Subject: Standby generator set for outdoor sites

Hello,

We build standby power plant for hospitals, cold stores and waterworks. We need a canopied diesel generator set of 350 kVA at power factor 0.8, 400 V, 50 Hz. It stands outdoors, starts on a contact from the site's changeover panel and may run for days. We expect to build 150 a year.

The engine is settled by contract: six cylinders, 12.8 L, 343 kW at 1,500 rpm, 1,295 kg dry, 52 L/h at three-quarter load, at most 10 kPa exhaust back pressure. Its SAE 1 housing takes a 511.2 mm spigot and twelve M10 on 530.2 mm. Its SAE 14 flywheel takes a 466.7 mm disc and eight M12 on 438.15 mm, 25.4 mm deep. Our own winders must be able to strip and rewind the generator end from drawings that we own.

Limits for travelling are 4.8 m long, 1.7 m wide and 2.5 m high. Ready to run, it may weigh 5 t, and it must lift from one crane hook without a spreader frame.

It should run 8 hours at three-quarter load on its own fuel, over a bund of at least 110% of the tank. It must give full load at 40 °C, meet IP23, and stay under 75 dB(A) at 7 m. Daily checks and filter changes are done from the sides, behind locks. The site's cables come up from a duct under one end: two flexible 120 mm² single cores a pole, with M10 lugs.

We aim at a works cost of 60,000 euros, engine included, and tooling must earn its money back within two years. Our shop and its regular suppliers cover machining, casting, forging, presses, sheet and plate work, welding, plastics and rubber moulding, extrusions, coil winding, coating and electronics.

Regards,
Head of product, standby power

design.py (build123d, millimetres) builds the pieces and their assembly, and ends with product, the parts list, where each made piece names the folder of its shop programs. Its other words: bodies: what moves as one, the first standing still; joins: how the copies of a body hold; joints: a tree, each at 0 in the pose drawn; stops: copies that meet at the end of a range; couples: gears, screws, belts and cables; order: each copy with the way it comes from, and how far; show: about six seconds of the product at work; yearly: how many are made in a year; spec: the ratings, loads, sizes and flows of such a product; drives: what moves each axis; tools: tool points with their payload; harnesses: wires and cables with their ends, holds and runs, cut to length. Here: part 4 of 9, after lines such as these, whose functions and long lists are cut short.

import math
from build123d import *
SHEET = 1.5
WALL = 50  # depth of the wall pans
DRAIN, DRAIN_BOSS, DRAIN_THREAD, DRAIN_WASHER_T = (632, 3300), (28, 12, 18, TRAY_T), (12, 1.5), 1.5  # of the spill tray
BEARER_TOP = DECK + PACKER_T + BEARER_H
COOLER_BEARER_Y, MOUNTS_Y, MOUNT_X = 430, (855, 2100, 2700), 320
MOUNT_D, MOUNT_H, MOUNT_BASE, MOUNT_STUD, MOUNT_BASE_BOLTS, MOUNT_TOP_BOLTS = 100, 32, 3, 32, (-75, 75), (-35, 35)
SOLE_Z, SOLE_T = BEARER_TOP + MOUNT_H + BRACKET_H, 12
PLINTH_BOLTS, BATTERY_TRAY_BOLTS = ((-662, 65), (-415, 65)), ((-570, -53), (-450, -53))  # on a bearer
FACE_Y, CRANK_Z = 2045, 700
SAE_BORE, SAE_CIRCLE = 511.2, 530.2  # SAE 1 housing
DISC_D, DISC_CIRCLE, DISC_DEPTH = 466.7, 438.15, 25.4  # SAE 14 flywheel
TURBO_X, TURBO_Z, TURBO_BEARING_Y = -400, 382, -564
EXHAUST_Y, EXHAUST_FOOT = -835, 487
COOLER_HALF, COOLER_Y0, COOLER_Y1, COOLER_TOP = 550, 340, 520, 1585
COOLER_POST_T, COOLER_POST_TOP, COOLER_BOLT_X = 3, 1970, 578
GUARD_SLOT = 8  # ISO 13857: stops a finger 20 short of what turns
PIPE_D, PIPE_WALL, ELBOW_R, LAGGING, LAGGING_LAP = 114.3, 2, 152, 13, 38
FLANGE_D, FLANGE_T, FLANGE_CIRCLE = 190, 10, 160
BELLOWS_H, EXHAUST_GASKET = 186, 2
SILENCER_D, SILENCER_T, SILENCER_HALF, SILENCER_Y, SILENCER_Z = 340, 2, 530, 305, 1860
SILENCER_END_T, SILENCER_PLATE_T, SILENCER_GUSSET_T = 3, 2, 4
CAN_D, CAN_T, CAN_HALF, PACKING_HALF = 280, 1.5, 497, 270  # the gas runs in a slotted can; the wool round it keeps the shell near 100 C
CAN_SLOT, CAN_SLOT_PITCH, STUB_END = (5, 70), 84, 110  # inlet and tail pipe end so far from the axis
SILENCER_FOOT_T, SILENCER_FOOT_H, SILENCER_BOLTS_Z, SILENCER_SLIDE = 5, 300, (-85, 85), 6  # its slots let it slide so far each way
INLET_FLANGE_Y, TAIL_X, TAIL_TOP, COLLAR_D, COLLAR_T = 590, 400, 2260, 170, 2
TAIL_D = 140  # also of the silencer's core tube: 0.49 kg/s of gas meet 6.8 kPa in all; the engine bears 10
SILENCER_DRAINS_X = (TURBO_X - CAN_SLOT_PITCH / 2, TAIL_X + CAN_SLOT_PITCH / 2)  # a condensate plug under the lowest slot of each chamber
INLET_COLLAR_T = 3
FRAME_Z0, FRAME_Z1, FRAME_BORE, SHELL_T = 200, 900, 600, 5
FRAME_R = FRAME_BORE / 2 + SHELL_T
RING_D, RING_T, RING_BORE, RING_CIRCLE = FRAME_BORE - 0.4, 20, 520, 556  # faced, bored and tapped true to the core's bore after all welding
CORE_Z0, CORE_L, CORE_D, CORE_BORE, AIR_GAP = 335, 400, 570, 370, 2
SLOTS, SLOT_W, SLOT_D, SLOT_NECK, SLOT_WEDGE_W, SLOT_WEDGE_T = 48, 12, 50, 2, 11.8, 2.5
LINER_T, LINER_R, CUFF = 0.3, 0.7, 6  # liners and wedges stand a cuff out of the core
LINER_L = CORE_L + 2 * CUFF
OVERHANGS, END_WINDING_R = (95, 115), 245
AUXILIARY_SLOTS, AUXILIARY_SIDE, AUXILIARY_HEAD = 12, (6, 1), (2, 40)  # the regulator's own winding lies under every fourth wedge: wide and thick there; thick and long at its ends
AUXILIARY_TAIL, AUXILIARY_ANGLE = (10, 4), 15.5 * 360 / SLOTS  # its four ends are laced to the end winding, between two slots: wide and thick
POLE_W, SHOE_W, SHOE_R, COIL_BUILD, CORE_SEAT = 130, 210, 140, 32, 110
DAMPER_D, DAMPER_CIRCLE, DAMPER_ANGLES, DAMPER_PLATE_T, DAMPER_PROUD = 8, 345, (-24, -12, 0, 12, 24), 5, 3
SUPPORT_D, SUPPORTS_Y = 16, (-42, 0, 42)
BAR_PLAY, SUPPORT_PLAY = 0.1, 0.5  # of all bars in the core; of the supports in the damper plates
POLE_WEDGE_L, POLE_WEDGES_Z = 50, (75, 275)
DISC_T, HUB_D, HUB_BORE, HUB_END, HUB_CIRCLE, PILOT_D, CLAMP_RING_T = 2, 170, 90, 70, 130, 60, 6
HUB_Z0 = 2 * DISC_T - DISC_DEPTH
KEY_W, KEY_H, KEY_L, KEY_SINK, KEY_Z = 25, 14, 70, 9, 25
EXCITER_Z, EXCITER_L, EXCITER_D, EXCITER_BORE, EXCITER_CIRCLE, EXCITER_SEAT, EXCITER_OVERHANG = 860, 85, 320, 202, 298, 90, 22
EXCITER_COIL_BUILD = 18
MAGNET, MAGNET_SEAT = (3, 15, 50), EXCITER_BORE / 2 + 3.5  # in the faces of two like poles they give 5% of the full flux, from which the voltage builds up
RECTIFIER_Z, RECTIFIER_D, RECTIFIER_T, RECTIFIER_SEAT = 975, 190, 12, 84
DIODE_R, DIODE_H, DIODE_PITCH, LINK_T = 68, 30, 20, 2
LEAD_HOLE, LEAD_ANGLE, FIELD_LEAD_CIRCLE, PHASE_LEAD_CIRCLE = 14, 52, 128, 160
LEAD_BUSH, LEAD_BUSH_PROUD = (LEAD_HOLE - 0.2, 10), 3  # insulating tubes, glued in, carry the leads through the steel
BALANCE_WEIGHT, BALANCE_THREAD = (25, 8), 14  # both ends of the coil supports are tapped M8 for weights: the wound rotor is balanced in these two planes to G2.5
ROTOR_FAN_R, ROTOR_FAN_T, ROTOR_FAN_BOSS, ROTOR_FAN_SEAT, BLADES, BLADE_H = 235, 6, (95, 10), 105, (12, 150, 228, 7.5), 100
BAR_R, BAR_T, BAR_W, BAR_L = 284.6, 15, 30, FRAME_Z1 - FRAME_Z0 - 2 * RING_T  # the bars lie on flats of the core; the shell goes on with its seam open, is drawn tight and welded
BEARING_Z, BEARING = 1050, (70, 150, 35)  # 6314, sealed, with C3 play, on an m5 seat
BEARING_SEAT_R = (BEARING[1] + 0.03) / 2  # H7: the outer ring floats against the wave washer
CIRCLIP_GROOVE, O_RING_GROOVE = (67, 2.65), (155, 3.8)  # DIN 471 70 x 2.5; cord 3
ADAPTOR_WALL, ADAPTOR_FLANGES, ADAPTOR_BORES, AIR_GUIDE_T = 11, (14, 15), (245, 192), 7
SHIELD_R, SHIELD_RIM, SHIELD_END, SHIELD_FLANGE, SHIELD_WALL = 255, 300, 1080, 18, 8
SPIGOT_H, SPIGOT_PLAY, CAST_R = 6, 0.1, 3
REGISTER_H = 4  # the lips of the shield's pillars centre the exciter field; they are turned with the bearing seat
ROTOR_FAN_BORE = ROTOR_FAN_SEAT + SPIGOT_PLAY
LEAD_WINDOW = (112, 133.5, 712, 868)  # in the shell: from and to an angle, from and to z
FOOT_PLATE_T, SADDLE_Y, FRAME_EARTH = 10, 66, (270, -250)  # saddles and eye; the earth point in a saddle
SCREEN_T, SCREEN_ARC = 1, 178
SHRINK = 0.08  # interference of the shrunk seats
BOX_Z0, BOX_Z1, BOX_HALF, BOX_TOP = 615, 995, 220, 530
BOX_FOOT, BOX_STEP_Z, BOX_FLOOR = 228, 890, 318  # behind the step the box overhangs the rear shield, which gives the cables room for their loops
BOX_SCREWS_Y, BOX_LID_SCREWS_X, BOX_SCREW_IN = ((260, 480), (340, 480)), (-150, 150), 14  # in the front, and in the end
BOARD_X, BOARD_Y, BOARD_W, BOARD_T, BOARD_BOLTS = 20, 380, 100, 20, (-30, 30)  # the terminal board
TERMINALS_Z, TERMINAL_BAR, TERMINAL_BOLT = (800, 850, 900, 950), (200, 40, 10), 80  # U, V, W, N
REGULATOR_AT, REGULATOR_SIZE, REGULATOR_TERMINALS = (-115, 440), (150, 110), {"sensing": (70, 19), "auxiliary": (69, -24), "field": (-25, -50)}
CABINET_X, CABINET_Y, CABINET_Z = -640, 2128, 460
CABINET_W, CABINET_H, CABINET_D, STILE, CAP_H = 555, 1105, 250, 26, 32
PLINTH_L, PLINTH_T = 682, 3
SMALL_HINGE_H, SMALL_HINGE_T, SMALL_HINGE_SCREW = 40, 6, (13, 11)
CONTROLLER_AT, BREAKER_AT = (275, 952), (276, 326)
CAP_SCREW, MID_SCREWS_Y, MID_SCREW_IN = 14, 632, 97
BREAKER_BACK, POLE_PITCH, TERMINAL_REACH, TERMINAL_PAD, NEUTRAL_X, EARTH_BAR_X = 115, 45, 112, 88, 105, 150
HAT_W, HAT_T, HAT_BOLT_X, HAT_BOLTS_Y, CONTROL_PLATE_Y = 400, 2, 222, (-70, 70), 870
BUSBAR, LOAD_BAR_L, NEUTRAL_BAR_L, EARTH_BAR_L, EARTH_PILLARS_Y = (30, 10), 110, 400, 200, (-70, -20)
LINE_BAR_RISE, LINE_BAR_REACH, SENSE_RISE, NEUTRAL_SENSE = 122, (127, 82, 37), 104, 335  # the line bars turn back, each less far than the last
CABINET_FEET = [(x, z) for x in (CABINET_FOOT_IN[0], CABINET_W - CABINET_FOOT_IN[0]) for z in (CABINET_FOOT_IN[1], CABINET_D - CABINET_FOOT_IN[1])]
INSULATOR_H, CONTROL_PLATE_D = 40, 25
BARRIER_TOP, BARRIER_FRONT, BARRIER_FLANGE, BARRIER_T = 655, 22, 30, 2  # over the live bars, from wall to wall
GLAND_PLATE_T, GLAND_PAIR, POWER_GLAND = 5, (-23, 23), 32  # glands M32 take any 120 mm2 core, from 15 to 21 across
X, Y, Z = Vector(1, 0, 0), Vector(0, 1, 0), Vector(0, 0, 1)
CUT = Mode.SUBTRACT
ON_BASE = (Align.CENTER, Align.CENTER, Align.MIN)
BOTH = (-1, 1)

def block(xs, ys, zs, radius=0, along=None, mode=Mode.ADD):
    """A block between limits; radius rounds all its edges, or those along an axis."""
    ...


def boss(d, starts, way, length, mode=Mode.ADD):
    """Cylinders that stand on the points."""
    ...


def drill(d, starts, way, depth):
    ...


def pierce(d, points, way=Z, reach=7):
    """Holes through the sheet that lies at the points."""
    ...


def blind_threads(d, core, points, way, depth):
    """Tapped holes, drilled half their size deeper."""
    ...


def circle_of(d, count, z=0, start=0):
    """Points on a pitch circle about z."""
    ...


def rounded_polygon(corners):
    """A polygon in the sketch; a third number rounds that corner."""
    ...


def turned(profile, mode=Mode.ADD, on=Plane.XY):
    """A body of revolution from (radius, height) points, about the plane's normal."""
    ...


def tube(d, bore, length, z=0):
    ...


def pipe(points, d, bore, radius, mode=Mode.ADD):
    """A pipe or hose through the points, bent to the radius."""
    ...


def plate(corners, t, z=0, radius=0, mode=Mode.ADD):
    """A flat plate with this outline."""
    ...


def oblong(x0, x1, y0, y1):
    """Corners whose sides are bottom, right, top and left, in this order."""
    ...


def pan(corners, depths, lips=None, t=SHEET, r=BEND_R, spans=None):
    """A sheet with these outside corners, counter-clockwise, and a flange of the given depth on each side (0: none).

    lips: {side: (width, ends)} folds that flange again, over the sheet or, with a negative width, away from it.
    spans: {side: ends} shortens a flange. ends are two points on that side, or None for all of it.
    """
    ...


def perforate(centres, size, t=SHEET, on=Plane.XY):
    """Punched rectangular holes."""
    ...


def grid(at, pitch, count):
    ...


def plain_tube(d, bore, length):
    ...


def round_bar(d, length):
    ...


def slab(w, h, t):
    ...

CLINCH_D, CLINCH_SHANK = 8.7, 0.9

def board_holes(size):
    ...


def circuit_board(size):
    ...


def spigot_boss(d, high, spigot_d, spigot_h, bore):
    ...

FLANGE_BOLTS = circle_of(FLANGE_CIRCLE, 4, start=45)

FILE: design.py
def make_bellows():
    r, rim = PIPE_D / 2, FLANGE_D / 2
    folds = [(r + out, 38 + 11 * k + up) for k in range(10) for out, up in ((0, 0), (11, 2), (11, 6), (0, 8))]
    with BuildPart() as part:
        turned([(r - 2, 0), (rim, 0), (rim, FLANGE_T), (r, FLANGE_T), *folds, (r, BELLOWS_H - FLANGE_T), (rim, BELLOWS_H - FLANGE_T), (rim, BELLOWS_H), (r - 2, BELLOWS_H)])
        drill(11, FLANGE_BOLTS, Z, BELLOWS_H)
    return part.part


def make_exhaust_flange():
    with BuildPart() as part:
        tube(FLANGE_D, PIPE_D + 0.4, FLANGE_T)
        drill(11, FLANGE_BOLTS, Z, FLANGE_T)
    return part.part


def make_exhaust_gasket():
    """The bolts squeeze it by a fifth; drawn at its free thickness"""
    with BuildPart() as part:
        tube(FLANGE_D - 2, PIPE_D + 0.4, EXHAUST_GASKET)
        drill(11, FLANGE_BOLTS, Z, EXHAUST_GASKET)
    return part.part


RISER_FOOT = Vector(TURBO_X, FACE_Y + EXHAUST_Y, CRANK_Z + EXHAUST_FOOT + BELLOWS_H + 2 * EXHAUST_GASKET)


def exhaust_pipe(length):
    return plain_tube(PIPE_D, PIPE_D - 2 * PIPE_WALL, length)


def make_exhaust_riser():
    return exhaust_pipe(SILENCER_Z - ELBOW_R - RISER_FOOT.Z - FLANGE_T / 2)


def make_exhaust_run():
    return exhaust_pipe(RISER_FOOT.Y - ELBOW_R - INLET_FLANGE_Y - EXHAUST_GASKET - FLANGE_T / 2)


def make_silencer_inlet():
    return exhaust_pipe(INLET_FLANGE_Y - FLANGE_T / 2 - SILENCER_Y - STUB_END)


def make_tail_pipe():
    return plain_tube(TAIL_D, TAIL_D - 2 * PIPE_WALL, TAIL_TOP - SILENCER_Z - STUB_END)


def make_exhaust_elbow():
    with BuildPart() as part:
        with BuildSketch():
            with Locations((0, ELBOW_R)):
                Circle(PIPE_D / 2)
                Circle(PIPE_D / 2 - PIPE_WALL, mode=CUT)
        revolve(axis=Axis.X, revolution_arc=90)
    return part.part


LAGGING_WAY = [RISER_FOOT + Z * 25, (TURBO_X, RISER_FOOT.Y, SILENCER_Z), (TURBO_X, INLET_FLANGE_Y + 25, SILENCER_Z)]

def make_lagging():
    """Glass tape, wound half lapped."""
    points, r = [Vector(p) - LAGGING_WAY[0] for p in LAGGING_WAY], PIPE_D / 2 + LAGGING
    way = FilletPolyline(*points, radius=ELBOW_R).wire()
    with BuildPart() as part:
        pipe(points, 2 * r, PIPE_D, ELBOW_R)
        for along in range(2 * LAGGING_LAP, int(way.length) - 2 * LAGGING_LAP, LAGGING_LAP):  # its laps as rings
            turned([(r - 1, 0), (r + 1, 0), (r + 1, 8)], CUT, Plane(way @ (along / way.length), z_dir=way % (along / way.length)))
    return part.part


def silencer_ports(bore, inlet_play, tail_play):
    """Their edges are square to the sheet, which is cut flat. z runs across the set, x toward the engine, y up."""
    for way, z, r in ((X, TURBO_X, (PIPE_D + inlet_play) / 2), (Y, TAIL_X, (TAIL_D + tail_play) / 2)):
        sections = []
        for out in (bore / 4, SILENCER_D):
            with BuildSketch(Plane(way * out + Z * z, Z, way), mode=Mode.PRIVATE) as section:
                Ellipse(r, r * out / math.sqrt(bore**2 / 4 - r**2))
            sections.append(section.sketch)
        loft(sections, ruled=True, mode=CUT)


def tube_slots(d, spots):
    """spots: (angle, z)."""
    with Locations(*[Rot(Z=angle) * Pos(d / 2, 0, z) for angle, z in spots]):
        Box(6, *CAN_SLOT, mode=CUT)


def make_silencer_shell():
    half = SILENCER_HALF - SILENCER_END_T
    with BuildPart() as part:
        tube(SILENCER_D, SILENCER_D - 2 * SILENCER_T, 2 * half, -half)
        silencer_ports(SILENCER_D - 2 * SILENCER_T, 0.1, 0.1)
        drill(DRAIN_BOSS[2] + 0.3, [Z * x for x in SILENCER_DRAINS_X], -Y, SILENCER_D)
    return part.part


def make_silencer_jacket():
    half = SILENCER_HALF - SILENCER_END_T
    with BuildPart() as part:
        tube(SILENCER_D - 2 * SILENCER_T, CAN_D, 2 * half, -half)
        drill(PIPE_D + 0.4, [Z * TURBO_X], X, SILENCER_D)
        drill(TAIL_D + 0.4, [Z * TAIL_X], Y, SILENCER_D)
        drill(DRAIN_BOSS[0], [Z * x for x in SILENCER_DRAINS_X], -Y, SILENCER_D)
    return part.part


def make_silencer_pad():
    with BuildPart() as part:
        Cylinder(CAN_D / 2, SILENCER_HALF - SILENCER_END_T - CAN_HALF, align=ON_BASE)
    return part.part


def make_silencer_can():
    """Two lined expansion chambers with the packed one between them. The inlet pins it; it grows toward the tail pipe, where it has play."""
    rows = [(port + end * CAN_SLOT_PITCH / 2, facing) for port, facing in ((TURBO_X, 0), (TAIL_X, 90)) for end in BOTH]
    with BuildPart() as part:
        tube(CAN_D, CAN_D - 2 * CAN_T, 2 * CAN_HALF, -CAN_HALF)
        silencer_ports(CAN_D - 2 * CAN_T, 0.4, 2 * SILENCER_SLIDE)
        tube_slots(CAN_D, [(angle, z) for z, facing in rows for angle in range(-172, 180, 8) if abs(angle - facing) > 38])
    return part.part


def make_silencer_core():
    half = PACKING_HALF + 15
    with BuildPart() as part:
        tube(TAIL_D, TAIL_D - 2 * CAN_T, 2 * half, -half)
        tube_slots(TAIL_D, grid((0, 0), (18, CAN_SLOT_PITCH), (20, 6)))
    return part.part


def make_silencer_packing():
    with BuildPart() as part:
        tube(CAN_D - 2 * CAN_T, TAIL_D, 2 * PACKING_HALF, -PACKING_HALF)
        chamfer(part.edges().filter_by(GeomType.CIRCLE), 8)
    return part.part


def make_silencer_end():
    with BuildPart() as part:
        Cylinder(SILENCER_D / 2 + 5, SILENCER_END_T, align=ON_BASE)
    return part.part


def make_silencer_foot():
    """Stands on an end plate and lies on the front flange of a post; x runs outward, along its slots."""
    reach, half = COOLER_HALF + WALL - SILENCER_HALF, SILENCER_FOOT_H / 2
    with BuildPart() as part:
        with BuildSketch():
            rounded_polygon([(0, -half), (reach, 45 - half, 10), (reach, half - 45, 10), (0, half)])
            with Locations(*[(COOLER_BOLT_X - SILENCER_HALF, z) for z in SILENCER_BOLTS_Z]):
                SlotCenterToCenter(2 * SILENCER_SLIDE, 11, mode=CUT)
        extrude(amount=SILENCER_FOOT_T)
    return part.part


def make_silencer_gusset():
    """Leads the weight of the exhaust pipe from the inlet's flange round the shell."""
    back, rim, toe = INLET_FLANGE_Y - FLANGE_T - SILENCER_Y, FLANGE_D / 2 - 7, Vector(SILENCER_D / 2 + 10, 0).rotate(Axis.Z, 60)
    with BuildPart() as part:
        plate([(toe.X / 2, PIPE_D / 2), (back, PIPE_D / 2), (back, rim), (back - 70, rim), (toe.X + 30, toe.Y), (toe.X, toe.Y), (toe.X / 2, toe.Y / 2)], SILENCER_GUSSET_T)
        pierce(SILENCER_D, [(0, 0)])
    return part.part


def make_inlet_collar():
    """Half of a disc on the silencer's inlet, beside the gussets: it closes the hole by which the flange passed the bulkhead."""
    with BuildPart() as part:
        tube(FLANGE_D, PIPE_D + 0.2, INLET_COLLAR_T, -INLET_COLLAR_T / 2)
        block((-FLANGE_D, SILENCER_GUSSET_T / 2 + 0.2), (-FLANGE_D, FLANGE_D), (-INLET_COLLAR_T, INLET_COLLAR_T), mode=CUT)
    return part.part


def make_condensate_boss():
    return spigot_boss(*DRAIN_BOSS, DRAIN_THREAD[0])


def make_can_end():
    with BuildPart() as part:
        Cylinder(CAN_D / 2 - CAN_T - 0.1, SILENCER_PLATE_T, align=ON_BASE)
    return part.part


def make_silencer_plate():
    with BuildPart() as part:
        add(make_can_end())
        pierce(TAIL_D + 0.2, [(0, 0)])
    return part.part


def make_rain_collar():
    return plain_tube(COLLAR_D, COLLAR_D - 2 * COLLAR_T, 12)


FLAP_PIN, FLAP_BOLT = Vector(0, 91, 3), Vector(4, -83, -17.5)


def make_flap_clamp():
    with BuildPart() as part:
        tube(TAIL_D + 5, TAIL_D, 25, -30)
        block((-12, 12), (TAIL_D / 2 + 1, FLAP_PIN.Y - 10), (-30, -10))
        for side in BOTH:
            block((side * 8.2, side * 12), (FLAP_PIN.Y - 16, FLAP_PIN.Y + 8), (-25, 11))
        boss(6, [FLAP_PIN - X * 10], X, 20)
        block((-FLAP_BOLT.X, FLAP_BOLT.X), (FLAP_BOLT.Y - 9, -TAIL_D / 2 - 1), (-30, -5))
        block((-1.5, 1.5), (FLAP_BOLT.Y - 9, 0), (-30, -5), mode=CUT)
        drill(6.6, [FLAP_BOLT], -X, 2 * FLAP_BOLT.X)
    return part.part


def make_rain_flap():
    with BuildPart() as part:
        Cylinder(TAIL_D / 2 + 3, 1.5, align=ON_BASE)
        block((-8, 8), (20, FLAP_PIN.Y + 34), (0.5, 9))
        boss(14, [FLAP_PIN - X * 8], X, 16)
        drill(6.2, [FLAP_PIN - X * 8], X, 16)
    return part.part


# Alternator: four poles, single bearing, brushless. All its round pieces share the origin at the flywheel housing.

RING_BOLTS = circle_of(RING_CIRCLE, 8)
SCREEN_SCREW_ANGLE = 67.5
SCREEN_SCREW_WAYS = [X.rotate(Axis.Z, half + end * SCREEN_SCREW_ANGLE) for half in (0, 180) for end in BOTH]
OUTLET_BAND, INLET_BAND = (FRAME_R, 100, 160), (SHIELD_R, 998, 132)  # radius, middle, width


def windows(r, middle, wide, mode=CUT, inset=0):
    """Eight air windows."""
    for way in circle_of(2, 8):
        with BuildSketch(Plane(way * (r - 32) + Z * middle, Z, way)) as window:
            RectangleRounded(wide - 24 - 2 * inset, round(0.55 * r, -1) - 2 * inset, 15)
        extrude(window.sketch, 40, mode=mode)


def screen_threads(r, middle):
    for way in SCREEN_SCREW_WAYS:
        drill(6, [way * (r + 1) + Z * middle], -way, 16)


SAE_SPIGOT_R, FRAME_SPIGOT_R = (SAE_BORE - SPIGOT_PLAY) / 2, (RING_BORE - SPIGOT_PLAY) / 2
ADAPTOR_IN, ADAPTOR_SEATS = FRAME_R - ADAPTOR_WALL, (ADAPTOR_FLANGES[0], FRAME_Z0 - ADAPTOR_FLANGES[1])
ADAPTOR_BOLTS = circle_of(SAE_CIRCLE, 12, start=15)


def spigot(r, face, way):
    """From the tip, over the lead-in, to the face."""
    return [(r - 1, face + way * SPIGOT_H), (r, face + way * (SPIGOT_H - 1)), (r, face)]


ADAPTOR_OUTSIDE = [(ADAPTOR_BORES[0], -SPIGOT_H), *spigot(SAE_SPIGOT_R, 0, -1), (FRAME_R, 0), (FRAME_R, FRAME_Z0), *spigot(FRAME_SPIGOT_R, FRAME_Z0, 1)[::-1], (250, FRAME_Z0 + SPIGOT_H)]
AIR_GUIDE = [(249, ADAPTOR_SEATS[1] + AIR_GUIDE_T, 5), (ADAPTOR_BORES[1], ADAPTOR_SEATS[1] + AIR_GUIDE_T)]  # the web that leads the air into the fan's eye
ADAPTOR_LEDGE = ADAPTOR_IN - CAST_R - 0.5
ADAPTOR_CORED = [(ADAPTOR_LEDGE, ADAPTOR_SEATS[1] - CAST_R), (ADAPTOR_IN, ADAPTOR_SEATS[1] - CAST_R, CAST_R), (ADAPTOR_IN + 1.5, OUTLET_BAND[1]),
                 (ADAPTOR_IN, ADAPTOR_SEATS[0] + CAST_R, CAST_R), (ADAPTOR_LEDGE, ADAPTOR_SEATS[0] + CAST_R)]


def make_adaptor():
    """SAE 1 adaptor: spigots centre it in the flywheel housing and in the frame; the bolt heads bear on turned seats."""
    front, rear = ADAPTOR_SEATS
    with BuildPart() as part:
        turned([*ADAPTOR_OUTSIDE, *AIR_GUIDE, (ADAPTOR_BORES[1], rear), (ADAPTOR_LEDGE, rear), *ADAPTOR_CORED, (ADAPTOR_LEDGE, front), (ADAPTOR_BORES[0], front)])
        windows(*OUTLET_BAND)
        screen_threads(*OUTLET_BAND[:2])
        drill(11, ADAPTOR_BOLTS, Z, front)
        drill(13.5, [p + Z * rear for p in RING_BOLTS], Z, ADAPTOR_FLANGES[1])
    return part.part


SHIELD_FLOOR, SHIELD_MOUTH, SEAT_FLOOR = SHIELD_END - 9, BEARING_Z - 8, BEARING_Z + BEARING[2] + 3
O_RING_Z = BEARING_Z + BEARING[2] / 2
EXCITER_PILLARS, PILLAR_THREAD = circle_of(EXCITER_CIRCLE, 4, EXCITER_Z + EXCITER_L, 22.5), 20
EXCITER_REGISTER = EXCITER_D + SPIGOT_PLAY
FEED_PADS = circle_of(EXCITER_CIRCLE + 6, 4, SHIELD_END + 19, 22.5)  # a riser on each feeds the pillar under it
JACKING_THREADS = circle_of(RING_CIRCLE, 2, FRAME_Z1, 11)  # two of its own bolts push the shield off; a sling goes through its windows
SHIELD_OUTSIDE = [(SHIELD_R - SHIELD_WALL, FRAME_Z1 - SPIGOT_H), *spigot(FRAME_SPIGOT_R, FRAME_Z1, -1), (SHIELD_RIM, FRAME_Z1), (SHIELD_RIM, FRAME_Z1 + SHIELD_FLANGE),
                  (SHIELD_R, FRAME_Z1 + SHIELD_FLANGE), (SHIELD_R, SHIELD_END)]
BEARING_SEAT = [(0, SEAT_FLOOR + 8), (64, SEAT_FLOOR + 8), (64, SEAT_FLOOR), (BEARING_SEAT_R, SEAT_FLOOR), (BEARING_SEAT_R, SHIELD_MOUTH + 4), (BEARING[1] / 2 + 2, SHIELD_MOUTH)]
SHIELD_CORED = [(90, SHIELD_MOUTH), (92, SHIELD_FLOOR, 5), (SHIELD_R - SHIELD_WALL - 3.5, SHIELD_FLOOR, 5)]


def shield_body(pillar_stock=0):
    """Cup, bearing boss, ribs and the pillars of the exciter field, with their draft and fillets."""
    crown, rib_top = SEAT_FLOOR + 17, SHIELD_END + 16
    with BuildPart() as part:
        turned([*SHIELD_OUTSIDE, (0, SHIELD_END), (0, SHIELD_MOUTH), *SHIELD_CORED])
        with BuildSketch(Plane.XY.offset(SHIELD_END)) as ribs:
            Circle(92)
            with PolarLocations(160, 8, 22.5):
                SlotOverall(165, 9)
            fillet([corner for corner in ribs.vertices() if abs(Vector(corner).length - 92) < 0.1 and abs(corner.Y) > 1], 8)
        extrude(ribs.sketch, rib_top - SHIELD_END, taper=3)
        fillet(part.faces().filter_by(Axis.Z).filter_by_position(Axis.Z, SHIELD_END - 0.1, SHIELD_END + 0.1)[0].inner_wires()[0].edges(), CAST_R)
        turned([(0, rib_top), (90, rib_top), (72, crown, 10), (0, crown)])
        turned([*BEARING_SEAT, (0, SHIELD_MOUTH)], CUT)
        for p in EXCITER_PILLARS:
            tip, foot = -REGISTER_H - pillar_stock, SHIELD_FLOOR - p.Z
            turned([(0, tip), (15, tip), (19, foot, 5), (26, foot), (26, foot + 1), (0, foot + 1)], on=Plane(p + Vector(p.X, p.Y).normalized() * 3))
        for p in FEED_PADS:
            turned([(0, SHIELD_END), (29, SHIELD_END), (24, SHIELD_END + 0.5, 4), (23, p.Z, 2), (0, p.Z)], on=Plane((p.X, p.Y)))
    return part.part


def make_rear_shield():
    with BuildPart() as part:
        add(shield_body())
        windows(*INLET_BAND)
        screen_threads(*INLET_BAND[:2])
        drill(EXCITER_REGISTER, [Z * (EXCITER_Z + EXCITER_L)], -Z, REGISTER_H)
        blind_threads(8, 6.8, EXCITER_PILLARS, Z, PILLAR_THREAD)
        drill(12, JACKING_THREADS, Z, SHIELD_FLANGE)
        drill(13.5, [p + Z * FRAME_Z1 for p in RING_BOLTS], Z, SHIELD_FLANGE)
        pierce(O_RING_GROOVE[0], [(0, 0, O_RING_Z)], reach=O_RING_GROOVE[1] / 2)  # the O-ring keeps the outer ring from creeping
    return part.part


def air_screen(r, middle, wide):
    """Half a rolled band with finger-proof slots."""
    pitch = math.degrees(13 / r)
    angles = [k * pitch for k in range(-int(84 / pitch), int(84 / pitch) + 1)]
    with BuildPart() as part:
        with BuildSketch(Plane.XZ.rotated((0, 0, -SCREEN_ARC / 2))):
            Polygon(*oblong(r, r + SCREEN_T, middle - wide / 2, middle + wide / 2), align=None)
        revolve(axis=Axis.Z, revolution_arc=SCREEN_ARC)
        with Locations(*[Rot(Z=a) * Pos(r, 0, middle + row * (wide / 4 - 4)) for a in angles if abs(abs(a) - SCREEN_SCREW_ANGLE) > 3.5 for row in BOTH]):
            Box(6, GUARD_SLOT, wide / 2 - 16, mode=CUT)
        for end in BOTH:
            way = X.rotate(Axis.Z, end * SCREEN_SCREW_ANGLE)
            pierce(6.6, [way * r + Z * middle], way)
    return part.part


def make_outlet_screen():
    return air_screen(*OUTLET_BAND)


def make_inlet_screen():
    return air_screen(*INLET_BAND)


def lead_window(inset, r0, r1, mode):
    """The window by which the leads rise into the terminal box; its edges are radial."""
    a0, a1, z0, z1 = LEAD_WINDOW
    turn = math.degrees(inset / FRAME_R)
    with BuildSketch(Plane.XZ.rotated((0, 0, a0 + turn))) as section:
        Polygon(*oblong(r0, r1, z0 + inset, z1 - inset), align=None)
    revolve(section.sketch, Axis.Z, a1 - a0 - 2 * turn, mode=mode)


def make_frame_shell():
    with BuildPart() as part:
        tube(2 * FRAME_R, FRAME_BORE, FRAME_Z1 - FRAME_Z0 - 12, FRAME_Z0 + 6)
        lead_window(0, FRAME_BORE / 2 - 1, FRAME_R + 1, CUT)
    return part.part


def make_window_edging():
    with BuildPart() as part:
        lead_window(-5, FRAME_BORE / 2 - 2, FRAME_R + 2, Mode.ADD)
        lead_window(-6, FRAME_BORE / 2, FRAME_R, CUT)
        lead_window(0, FRAME_BORE / 2, FRAME_R, Mode.ADD)
        lead_window(2, FRAME_BORE / 2 - 3, FRAME_R + 3, CUT)
    return part.part


def make_frame_ring():
    with BuildPart() as part:
        tube(RING_D, RING_BORE, RING_T)
        drill(12, RING_BOLTS, Z, RING_T)
    return part.part


def make_frame_bar():
    return slab(BAR_T, BAR_W, BAR_L)


def make_foot_sole():
    with BuildPart() as part:
        plate(oblong(-MOUNT_X - 40, MOUNT_X + 40, -80, 80), SOLE_T, radius=10)
        drill(13.5, [(side * MOUNT_X, y) for side in BOTH for y in MOUNT_TOP_BOLTS], Z, SOLE_T)
    return part.part


def make_foot_saddle():
    sole = SOLE_Z + SOLE_T - CRANK_Z
    with BuildPart() as part:
        plate([(110, sole), (MOUNT_X + 30, sole), (MOUNT_X + 30, sole + 20), (285, -140), (110, -140)], FOOT_PLATE_T)
        drill(2 * FRAME_R, [(0, 0, 0)], Z, FOOT_PLATE_T)
        drill(11, [FRAME_EARTH], Z, FOOT_PLATE_T)
    return part.part


def make_frame_eye():
    with BuildPart() as part:
        plate(oblong(-40, 40, FRAME_R - 30, FRAME_R + 80), FOOT_PLATE_T, radius=20)
        drill(2 * FRAME_R, [(0, 0, 0)], Z, FOOT_PLATE_T)
        drill(36, [(0, FRAME_R + 42, 0)], Z, FOOT_PLATE_T)
    return part.part


def slot_pattern(count, r0, r1, wide, radius=0, start=0):
    """Radial slots; radius rounds their outer corners."""
    corner = (radius,) * bool(radius)
    with BuildSketch(mode=Mode.PRIVATE) as slot:
        rounded_polygon([(r0, -wide / 2), (r1, -wide / 2, *corner), (r1, wide / 2, *corner), (r0, wide / 2)])
    with BuildSketch(mode=Mode.PRIVATE) as slots:
        with PolarLocations(0, count, start):
            add(slot.sketch)
    return slots.sketch


SLOT_R0 = CORE_BORE / 2 + SLOT_NECK
SLOT_R1 = SLOT_R0 + SLOT_D
ROTOR_R = CORE_BORE / 2 - AIR_GAP
ARMATURE_R = EXCITER_BORE / 2 - 1
ARMATURE_SLOTS = (24, ARMATURE_R - 24, ARMATURE_R - 2, 9)
FIELD_LEADS, PHASE_LEADS = circle_of(FIELD_LEAD_CIRCLE, 3, start=LEAD_ANGLE), circle_of(PHASE_LEAD_CIRCLE, 3, start=-LEAD_ANGLE)


def make_stator_core():
    with BuildPart() as part:
        with BuildSketch(Plane.XY.offset(CORE_Z0)):
            Circle(CORE_D / 2)
            Circle(CORE_BORE / 2, mode=CUT)
            add(slot_pattern(SLOTS, SLOT_R0, SLOT_R1, SLOT_W, LINER_R + LINER_T), mode=CUT)
            add(slot_pattern(SLOTS, SLOT_R0 - 5, SLOT_R0 + 1, 3.5), mode=CUT)
            add(slot_pattern(6, BAR_R, BAR_R + BAR_T, 2 * BAR_W, start=30), mode=CUT)
        extrude(amount=CORE_L)
    return part.part


def make_slot_liner():
    """Built on the slot's floor: y lies along the shaft, z points to the bore."""
    deep = SLOT_D - SLOT_WEDGE_T
    with BuildPart() as part:
        pan(oblong(-SLOT_W / 2, SLOT_W / 2, -LINER_L / 2, LINER_L / 2), (0, deep, 0, deep), t=LINER_T, r=LINER_R)
    return part.part


def make_slot_wedge():
    return slab(SLOT_WEDGE_W, LINER_L, SLOT_WEDGE_T)


def slot_winding(slots, z, length, radii, overhangs, straight=0):
    """Coil sides in the slots, and at each end the ring that the coil heads fill; wire, insulation and resin are one body"""
    with BuildPart() as part:
        with BuildSketch(Plane.XY.offset(z - straight)):
            add(slot_pattern(*slots))
        extrude(amount=length + 2 * straight)
        nose = max(round((radii[1] - radii[0]) / 10), 0.5)
        for face, way, overhang in zip((z, z + length), BOTH, overhangs):
            near, far = face + way * straight, face + way * overhang
            turned([(radii[0], near), (radii[1], near), (radii[1], far, nose), (radii[0], far, nose)])
    return part.part


def make_auxiliary_winding():
    r, straight = SLOT_R0 + SLOT_WEDGE_T, CUFF + 4
    room = (AUXILIARY_SLOTS, r, r + AUXILIARY_SIDE[1], AUXILIARY_SIDE[0])
    (wide, thick), head = AUXILIARY_TAIL, CORE_Z0 + CORE_L + straight
    with BuildPart() as part:
        add(slot_winding(room, CORE_Z0, CORE_L, (r, r + AUXILIARY_HEAD[0]), [straight + AUXILIARY_HEAD[1]] * 2, straight))
        with BuildSketch(Plane.XY.offset(head - thick)):
            add(slot_pattern(1, r + 0.5, END_WINDING_R, wide, start=AUXILIARY_ANGLE))
        extrude(amount=thick)
    return part.part


def make_stator_winding():
    room = (SLOTS, SLOT_R0 + SLOT_WEDGE_T, SLOT_R1 - LINER_T, SLOT_W - 2 * LINER_T, LINER_R)
    with BuildPart() as part:
        add(slot_winding(room, CORE_Z0, CORE_L, (SLOT_R0 + SLOT_WEDGE_T + 0.2, END_WINDING_R), OVERHANGS, CUFF + 4))
        add(make_auxiliary_winding(), mode=CUT)
    return part.part


DAMPERS = [p for angle in DAMPER_ANGLES for p in circle_of(DAMPER_CIRCLE, 4, start=angle)]
SUPPORTS = [Vector(SHOE_R + SUPPORT_D / 2, y).rotate(Axis.Z, 90 * k) for k in range(4) for y in SUPPORTS_Y]
DAMPER_L, SUPPORT_L = CORE_L + 2 * (DAMPER_PLATE_T + DAMPER_PROUD), CORE_L + 2 * (DAMPER_PLATE_T + COIL_BUILD)


def pole_cross(r, pole_w, bore, support_play, z, length):
    with BuildPart() as part:
        with BuildSketch(Plane.XY.offset(z)):
            Rectangle(2 * r, pole_w)
            Rectangle(pole_w, 2 * r)
            add(slot_pattern(4, SHOE_R, r + 1, SHOE_W))
            Circle(r, mode=Mode.INTERSECT)
            Circle(bore / 2, mode=CUT)
        extrude(amount=length)
        for d, bars in ((DAMPER_D + BAR_PLAY, DAMPERS), (SUPPORT_D + support_play, SUPPORTS)):
            drill(d, [p + Z * z for p in bars], Z, length)
    return part.part


def make_rotor_core():
    return pole_cross(ROTOR_R, POLE_W, CORE_SEAT, BAR_PLAY, CORE_Z0, CORE_L)


def make_damper_plate():
    """Shorts the damper bars at each end of the core; its arms leave room for the coils' corners."""
    return pole_cross(ROTOR_R - 1, POLE_W - 2 * DAMPER_PLATE_T, CORE_SEAT + 5, SUPPORT_PLAY, 0, DAMPER_PLATE_T)


def make_damper_bar():
    return round_bar(DAMPER_D, DAMPER_L)


def make_coil_support():
    """Its ends stand over the coil heads and take their centrifugal force."""
    with BuildPart() as part:
        Cylinder(SUPPORT_D / 2, SUPPORT_L)
        for end in BOTH:
            blind_threads(8, 6.8, [Z * end * SUPPORT_L / 2], -Z * end, BALANCE_THREAD)
    return part.part


def make_balance_weight():
    """Their number and places are found on the balancing machine, after impregnation; one is drawn in each plane"""
    return plain_tube(BALANCE_WEIGHT[0], 8.5, BALANCE_WEIGHT[1])


def make_field_lead_tube():
    return plain_tube(*LEAD_BUSH, RECTIFIER_Z + RECTIFIER_T - EXCITER_Z + 2 * LEAD_BUSH_PROUD)


def make_lead_bush():
    return plain_tube(*LEAD_BUSH, RECTIFIER_T + 2 * LEAD_BUSH_PROUD)


COIL_FLANK = POLE_W / 2 + COIL_BUILD
POLE_WEDGE_HALF = [(COIL_FLANK + 7, COIL_FLANK), (SHOE_R, COIL_FLANK), (SHOE_R, SHOE_W / 2)]
POLE_WEDGE = POLE_WEDGE_HALF + [(y, x) for x, y in reversed(POLE_WEDGE_HALF)]
POLE_WEDGE_DUCT = [(COIL_FLANK + 7, COIL_FLANK + 7), (SHOE_R - 6, COIL_FLANK + 7), (COIL_FLANK + 7, SHOE_R - 6)]


def make_pole_wedge():
    """Sits under the tips of two shoes and props the flanks of their coils."""
    with BuildPart() as part:
        plate(POLE_WEDGE, POLE_WEDGE_L)
        plate(POLE_WEDGE_DUCT, POLE_WEDGE_L, mode=CUT)
    return part.part


def pole_coil(wide, long, build, r0, r1):
    """z is the pole's axis, y lies along the shaft; turns, insulation and resin are one body"""
    with BuildSketch(Plane.XY.offset(r0)) as turns:
        RectangleRounded(wide + 2 * build, long + 10 + 2 * build, build + 5)
        RectangleRounded(wide, long + 10, 5, mode=CUT)
    extrude(turns.sketch, r1 - r0)


def make_field_coil():
    with BuildPart() as part:
        pole_coil(POLE_W, CORE_L, COIL_BUILD, POLE_W / 2 + 10, SHOE_R)
        with BuildSketch(Plane.XZ):
            Polygon((0, 5), (200, 205), (-200, 205), align=None)
        extrude(amount=CORE_L, both=True, mode=Mode.INTERSECT)
    return part.part


def key_outline(z):
    with BuildSketch(Plane((z, 0, KEY_Z), Z, X), mode=Mode.PRIVATE) as outline:
        SlotOverall(KEY_L, KEY_W)
    return outline.sketch


BEARING_END = BEARING_Z + BEARING[2]
SHAFT_STEPS = [  # diameter, where it begins, and the fillet at that shoulder
    (PILOT_D - 0.1, HUB_Z0 - 12, 0), (HUB_BORE + SHRINK, HUB_Z0 + 2, 1.5), (ROTOR_FAN_SEAT, HUB_END, 2.5), (125, CORE_Z0 - 25, 5), (CORE_SEAT + SHRINK, CORE_Z0 - DAMPER_PLATE_T, 2),
    (100, CORE_Z0 + CORE_L + DAMPER_PLATE_T, 3), (EXCITER_SEAT + SHRINK, EXCITER_Z, 0), (89, EXCITER_Z + EXCITER_L + 2, 0), (RECTIFIER_SEAT + SHRINK, RECTIFIER_Z, 0.8),
    (82, RECTIFIER_Z + RECTIFIER_T + 2, 0), (BEARING[0] + 0.02, BEARING_Z, 1.5), (0, BEARING_END + 7, 0),
]


def shaft_profile():
    """Each step that something is pushed onto has a lead-in."""
    points = []
    for (d0, _, _), (d1, z, radius) in zip([SHAFT_STEPS[-1]] + SHAFT_STEPS, SHAFT_STEPS):
        way, low, high = (1, d0 / 2, d1 / 2) if d1 > d0 else (-1, d1 / 2, d0 / 2)
        points += [(low, z, radius)[:2 + bool(radius)], (high - 0.5, z), (high, z + way * 1.5)][::way]
    return points


def make_shaft():
    with BuildPart() as part:
        turned(shaft_profile())
        turned(oblong(CIRCLIP_GROOVE[0] / 2, BEARING[0], BEARING_END, BEARING_END + CIRCLIP_GROOVE[1]), CUT)
        extrude(key_outline(HUB_BORE / 2 - KEY_SINK), KEY_H, mode=CUT)
    return part.part


def make_circlip():
    r = CIRCLIP_GROOVE[0] / 2
    with BuildPart() as part:
        with BuildSketch():
            with Locations((-1.5, 0)):
                Circle(r + 5.1)
            with Locations((r + 3, 0)):
                RectangleRounded(10, 22, 3)
                Rectangle(14, 4, mode=CUT)
            Circle(r, mode=CUT)
        extrude(amount=2.5)
        pierce(3, [(r + 4, side * 6) for side in BOTH])
    return part.part


def make_key():
    with BuildPart() as part:
        extrude(key_outline(HUB_BORE / 2 - KEY_SINK), KEY_H)
    return part.part


HUB_BOLTS, ROTOR_FAN_BOLTS = circle_of(HUB_CIRCLE, 8, start=22.5), circle_of(140, 6, start=30)
HUB_THREADS, HUB_CHAMFERS = (30, 24), (2.5, 1)  # depths for discs and fan; at bore and rim
KEYWAY_TOP = HUB_BORE / 2 + KEY_H - KEY_SINK + 0.4  # DIN 6885


def make_hub():
    with BuildPart() as part:
        tube(HUB_D, HUB_BORE, HUB_END - HUB_Z0, HUB_Z0)
        for size, edges in zip(HUB_CHAMFERS, part.edges().filter_by(GeomType.CIRCLE).group_by(SortBy.RADIUS)):
            chamfer(edges, size)
        block((0, KEYWAY_TOP), (-KEY_W / 2, KEY_W / 2), (HUB_Z0, HUB_END), mode=CUT)
        blind_threads(16, 14, [p + Z * HUB_Z0 for p in HUB_BOLTS], Z, HUB_THREADS[0])
        blind_threads(10, 8.5, [p + Z * HUB_END for p in ROTOR_FAN_BOLTS], -Z, HUB_THREADS[1])
    return part.part


def make_coupling_disc():
    """SAE 14 disc."""
    with BuildPart() as part:
        tube(DISC_D - 0.1, PILOT_D, DISC_T)
        pierce(17, HUB_BOLTS)
        pierce(13.5, circle_of(DISC_CIRCLE, 8))
    return part.part


def make_clamp_ring():
    with BuildPart() as part:
        tube(HUB_D, PILOT_D + 0.5, CLAMP_RING_T)
        pierce(17, HUB_BOLTS)
    return part.part


def rotor_fan_body():
    bore, (boss_r, boss_h), face = ROTOR_FAN_BORE / 2, ROTOR_FAN_BOSS, HUB_END + ROTOR_FAN_T
    count, r0, r1, thick = BLADES
    with BuildPart() as part:
        turned([(bore, HUB_END), (ROTOR_FAN_R, HUB_END), (ROTOR_FAN_R, face), (boss_r + 15, face), (boss_r, HUB_END + boss_h), (bore, HUB_END + boss_h)])
        with BuildSketch(Plane.XY.offset(face)) as blades:
            with PolarLocations((r0 + r1) / 2, count):
                SlotOverall(r1 - r0, thick)
        extrude(blades.sketch, BLADE_H, taper=1)
        roots = part.faces().filter_by(Axis.Z).filter_by_position(Axis.Z, face - 0.1, face + 0.1)[0].inner_wires()
        fillet([edge for root in roots for edge in root.edges()], CAST_R)
    return part.part


def make_rotor_fan():
    with BuildPart() as part:
        add(rotor_fan_body())
        drill(11, [p + Z * HUB_END for p in ROTOR_FAN_BOLTS], Z, ROTOR_FAN_BOSS[1])
    return part.part


def make_exciter_field_core():
    with BuildPart() as part:
        with BuildSketch(Plane.XY.offset(EXCITER_Z)):
            Circle(EXCITER_D / 2)
            Circle(EXCITER_D / 2 - 22, mode=CUT)
            add(slot_pattern(8, 105, 145, 40))
            add(slot_pattern(8, 90, 110, 60))
            Circle(EXCITER_BORE / 2, mode=CUT)
            Rectangle(2 * MAGNET_SEAT, MAGNET[1] + 0.2, mode=CUT)
        extrude(amount=EXCITER_L)
        drill(8.4, circle_of(EXCITER_CIRCLE, 4, EXCITER_Z, 22.5), Z, EXCITER_L)
    return part.part


def make_exciter_magnet():
    return slab(*MAGNET)


def make_exciter_field_coil():
    with BuildPart() as part:
        pole_coil(40, EXCITER_L, EXCITER_COIL_BUILD, 110, 132)
    return part.part


def make_exciter_armature():
    with BuildPart() as part:
        with BuildSketch(Plane.XY.offset(EXCITER_Z)):
            Circle(ARMATURE_R)
            Circle(EXCITER_SEAT / 2, mode=CUT)
            add(slot_pattern(*ARMATURE_SLOTS), mode=CUT)
            add(slot_pattern(ARMATURE_SLOTS[0], ARMATURE_R - 3, ARMATURE_R + 1, 3), mode=CUT)
        extrude(amount=EXCITER_L)
        drill(LEAD_HOLE, [p + Z * EXCITER_Z for p in FIELD_LEADS], Z, EXCITER_L)
    return part.part


def make_exciter_winding():
    count, r0, r1, wide = ARMATURE_SLOTS
    room = (count, r0, r1 - 1, wide)  # the slot liners are folded over it, under the lips
    return slot_winding(room, EXCITER_Z, EXCITER_L, (ARMATURE_R - 26, ARMATURE_R - 1.5), (EXCITER_OVERHANG, EXCITER_OVERHANG))


DIODE_SCREWS = [Vector(0, y, 0) for y in (-40, 40)]  # module 20
DIODE_TERMINALS = [Vector(0, k * DIODE_PITCH, DIODE_H) for k in (-1, 0, 1)]  # phase, plus, minus
RECTIFIER_FACE = RECTIFIER_Z + RECTIFIER_T
RECTIFIER_THREADS = [(p + Vector(DIODE_R, 0, RECTIFIER_FACE)).rotate(Axis.Z, 120 * k) for k in range(3) for p in DIODE_SCREWS]


def make_rectifier_disc():
    """Steel like the shaft, so that its shrink fit holds when the diodes warm it."""
    with BuildPart() as part:
        tube(RECTIFIER_D, RECTIFIER_SEAT, RECTIFIER_T, RECTIFIER_Z)
        chamfer(part.edges().filter_by(GeomType.CIRCLE), 1)
        drill(6, RECTIFIER_THREADS, -Z, RECTIFIER_T)
        drill(LEAD_HOLE, [p + Z * RECTIFIER_Z for p in FIELD_LEADS + PHASE_LEADS], Z, RECTIFIER_T)
    return part.part


def make_diode_module():
    with BuildPart() as part:
        block((-10, 10), (-46.5, 46.5), (0, 4))
        block((-10, 10), (-31, 31), (0, DIODE_H - 2))
        boss(12, DIODE_TERMINALS, -Z, 2)
        drill(5, DIODE_TERMINALS, -Z, 11)
        pierce(6.3, DIODE_SCREWS)
    return part.part


def link_ring(r, terminal, lead):
    """Joins like terminals of the three modules; a field lead is brazed to its lug."""
    eyes = [Vector(DIODE_R, terminal.Y).rotate(Axis.Z, 120 * k) for k in range(3)]
    with BuildPart() as part:
        with BuildSketch():
            for p in eyes + [lead]:
                root = p.normalized() * r
                SlotCenterPoint((p + root) / 2, p, 12)
            Circle(r + 4, mode=Mode.ADD if r < DIODE_R else Mode.INTERSECT)
            if r < DIODE_R:
                Circle(r - 4, mode=CUT)
        extrude(amount=LINK_T)
        tube(2 * r + 8, 2 * r - 8, LINK_T)
        pierce(5.5, eyes)
    return part.part


def make_plus_ring():
    return link_ring(50, DIODE_TERMINALS[1], FIELD_LEADS[0])


def make_minus_ring():
    return link_ring(91, DIODE_TERMINALS[2], FIELD_LEADS[1])


def make_varistor():
    """Its straps bridge the plus and minus terminals of a module."""
    with BuildPart() as part:
        for y in (0, DIODE_PITCH):
            plate(oblong(-5, 12, y - 5, y + 5), 1, radius=2)
        block((7, 20), (-3, DIODE_PITCH + 3), (1, 12), 2, Axis.Z)
        pierce(5.5, [(0, 0), (0, DIODE_PITCH)])
    return part.part


def make_bearing_inner_ring():
    with BuildPart() as part:
        turned([(BEARING[0] / 2, 0, 2.1), (47.8, 0), (47.8, BEARING[2]), (BEARING[0] / 2, BEARING[2], 2.1)])
    return part.part


def make_bearing_outer_ring():
    return plain_tube(BEARING[1], 95.8, BEARING[2])


def make_wave_washer():
    return plain_tube(BEARING[1] - 1, 131, 3)


def make_o_ring():
    with BuildPart() as part:
        Torus(BEARING[1] / 2 + 1.5, 1.5)
    return part.part


BOARD_BOLTS_X = [BOARD_X + x for x in BOARD_BOLTS]

BOX_SCREWS_Z = (BOX_Z0 + BOX_SCREW_IN, BOX_Z1 - BOX_SCREW_IN)
BOX_SIDE_SCREWS = [(y, z) for ys, z in zip(BOX_SCREWS_Y, BOX_SCREWS_Z) for y in ys]
TERMINAL_Y = BOARD_Y + (BOARD_T + TERMINAL_BAR[2]) / 2  # the middle of the bars
BOX_GLANDS = [(TERMINAL_Y + dy, z) for z in TERMINALS_Z for dy in GLAND_PAIR]


def box_end(hand, foot, screws):
    half = BOX_HALF - SHEET
    pan(oblong(-half, half, foot, BOX_TOP), (0, 25, 25, 25), r=SHEET)
    block([hand * BOARD_X + side * (BOARD_W / 2 + 5) for side in BOTH], (BOX_TOP - 2 * SHEET, BOX_TOP), (0, 25), mode=CUT)  # the terminal board passes here
    pierce(CLINCH_D, [(side * half, y, BOX_SCREW_IN) for side in BOTH for y in screws], X)
    pierce(CLINCH_D, [(x, BOX_TOP, BOX_SCREW_IN) for x in BOX_LID_SCREWS_X], Y)
    pierce(9, [(hand * x, BOARD_Y) for x in BOARD_BOLTS_X])


def make_box_front():
    with BuildPart() as part:
        box_end(1, BOX_FOOT, BOX_SCREWS_Y[0])
        pierce(2 * FRAME_R, [(0, 0)])
        pierce(7.1, [Vector(REGULATOR_AT) + p for p in board_holes(REGULATOR_SIZE)])
    return part.part


def make_box_end():
    with BuildPart() as part:
        box_end(-1, BOX_FLOOR, BOX_SCREWS_Y[1])
    return part.part


def make_box_floor():
    """Stands on the frame, and is folded back under the overhang."""
    half = BOX_HALF - SHEET
    with BuildPart() as part:
        pan(oblong(-half, half, BOX_FOOT, BOX_FLOOR), (0, 0, BOX_Z1 - BOX_STEP_Z + SHEET, 0), r=SHEET)
        pierce(2 * FRAME_R, [(0, 0)])
    return part.part


def box_side(t):
    """x is up from the shaft, y along it."""
    foot, floor, top = BOX_FOOT - 8, BOX_FLOOR - SHEET, BOX_TOP - 2
    plate([(foot, BOX_Z0), (top, BOX_Z0), (top, BOX_Z1), (floor, BOX_Z1), (floor, BOX_STEP_Z), (foot, BOX_STEP_Z)], t, radius=3)
    pierce(6.6, BOX_SIDE_SCREWS)


def make_box_side():
    with BuildPart() as part:
        box_side(SHEET)
    return part.part


def make_box_outlet_side():
    """Aluminium, so that no steel rings a single core; tapped for glands M32."""
    with BuildPart() as part:
        box_side(GLAND_PLATE_T)
        pierce(POWER_GLAND, BOX_GLANDS)
    return part.part


def make_box_lid():
    with BuildPart() as part:
        pan(oblong(-BOX_HALF - 2, BOX_HALF + GLAND_PLATE_T + 0.5, BOX_Z0 - 2, BOX_Z1 + 2), [22] * 4, r=SHEET)
        pierce(6.6, [(x, z) for x in BOX_LID_SCREWS_X for z in BOX_SCREWS_Z])
    return part.part


BOARD_ENDS = (BOX_Z0 + SHEET, BOX_Z1 - SHEET)
BOARD_THREADS = [(x, z, 0) for x in BOARD_BOLTS for z in TERMINALS_Z]


def make_terminal_board():
    """Built on its top face: y lies along the shaft, z points down."""
    with BuildPart() as part:
        block((-BOARD_W / 2, BOARD_W / 2), BOARD_ENDS, (0, BOARD_T))
        drill(8, BOARD_THREADS, Z, BOARD_T)
        for y, way in zip(BOARD_ENDS, (Y, -Y)):
            blind_threads(8, 6.8, [(x, y, BOARD_T / 2) for x in BOARD_BOLTS], way, 22)
    return part.part


def make_terminal_bar():
    with BuildPart() as part:
        Box(*TERMINAL_BAR)
        pierce(13.5, [(side * TERMINAL_BOLT, 0) for side in BOTH])  # for one-hole lugs M12
        pierce(9, [(x, 0) for x in BOARD_BOLTS])
        pierce(5, [(0, 0)])
    return part.part


def make_regulator_board():
    return circuit_board(REGULATOR_SIZE)


# Control cabinet: x runs along the set from its hinge side, y up, z inward from its front

CAP_SCREWS_X = (CAP_SCREW, CABINET_W - CAP_SCREW)
MID_SCREWS_X = (MID_SCREW_IN, CABINET_W - MID_SCREW_IN)
CABINET_PIVOT = STILE + 1
LINE_BAR_Z, NEUTRAL_Z = TERMINAL_PAD - BUSBAR[1], BREAKER_BACK - INSULATOR_H - BUSBAR[1]  # their front faces
BAR_FOOT = 15 - NEUTRAL_BAR_L / 2  # the lowest hole of the neutral and earth bars, from the breaker's middle
LINE_LEVEL = BREAKER_AT[1] + TERMINAL_REACH + LINE_BAR_RISE + BUSBAR[1] / 2
# In the side toward the terminal box, by height and depth: the glands of U, V, W and N, and their plate
INLET_GLANDS = [(LINE_LEVEL + dy, LINE_BAR_Z + reach) for reach in LINE_BAR_REACH for dy in GLAND_PAIR] + [(BREAKER_AT[1] - BAR_FOOT - 11, NEUTRAL_Z + BUSBAR[1] / 2 - dz) for dz in GLAND_PAIR]
INLET_AT, INLET_WAY, INLET_PLATE = (544, 127), (128, 198), (168, 226)
INLET_SCREWS = grid(INLET_AT, (148, 200), (2, 2))
BACK_GLANDS = {"engine": (120, 470), "sender": (150, 120), "heater": (190, 120)}
STOP_GLAND, CHARGER_GLAND, BOND_GLAND = (1045, 200), (850, 136), (185, 40)  # in the hinge side, by height and depth; in the floor
SITE_GLANDS = [(790, 190), (840, 190)]  # the site's mains and transfer switch cables enter above the barrier
# The site's cores have their glands in the entry plate and are cleated to the cable bridge. They are drawn up by hand through
# this opening, straight onto their bars; the comb then slides over them from the front
CABLE_WAY_AT, CABLE_WAY, CABLE_COMB = (25, 30), (220, 120), (268, 150)  # from the middle of the floor; y toward the front
PLINTH_WAY_X = (-110, 212)  # it also passes the comb's nuts and the bond's gland
COMB_SLOT, CURTAIN_T, CURTAIN_HOLE, CURTAIN_SLIT = 26, 3, 10, 1
BARRIER_BOLT_Y = BARRIER_TOP - 18
BARRIER_BOLTS = [(Z, [(x, BARRIER_BOLT_Y, CABINET_D) for x in (80, CABINET_W - 80)]), (X, [(CABINET_W, BARRIER_BOLT_Y, 45)]), (-X, [(0, BARRIER_BOLT_Y, 45)])]  # the way out, and the heads
HAT_BOLTS = [(BREAKER_AT[0] + side * HAT_BOLT_X, y + dy) for y in (BREAKER_AT[1], CONTROL_PLATE_Y) for side in BOTH for dy in HAT_BOLTS_Y]


def small_hinge_screws(way):
    return [(way * SMALL_HINGE_SCREW[0], end * SMALL_HINGE_SCREW[1]) for end in BOTH]


def make_plinth():
    """Built on its top face: y runs inward, z down."""
    high = CABINET_Z - BEARER_TOP
    with BuildPart() as part:
        pan(oblong(0, PLINTH_L, 0, CABINET_D), (high, 0, high, high - 8), {0: (-42, None), 2: (45, None)}, PLINTH_T)
        pierce(9, CABINET_FEET)
        pierce(9, [(y + dy - CABINET_Y, x - CABINET_X, high) for y in MOUNTS_Y[1:] for x, dy in PLINTH_BOLTS])
        perforate([((CABINET_W + sum(PLINTH_WAY_X)) / 2, CABINET_D / 2 - CABLE_WAY_AT[1])], (PLINTH_WAY_X[1] - PLINTH_WAY_X[0], CABLE_WAY[1]), PLINTH_T)
    return part.part
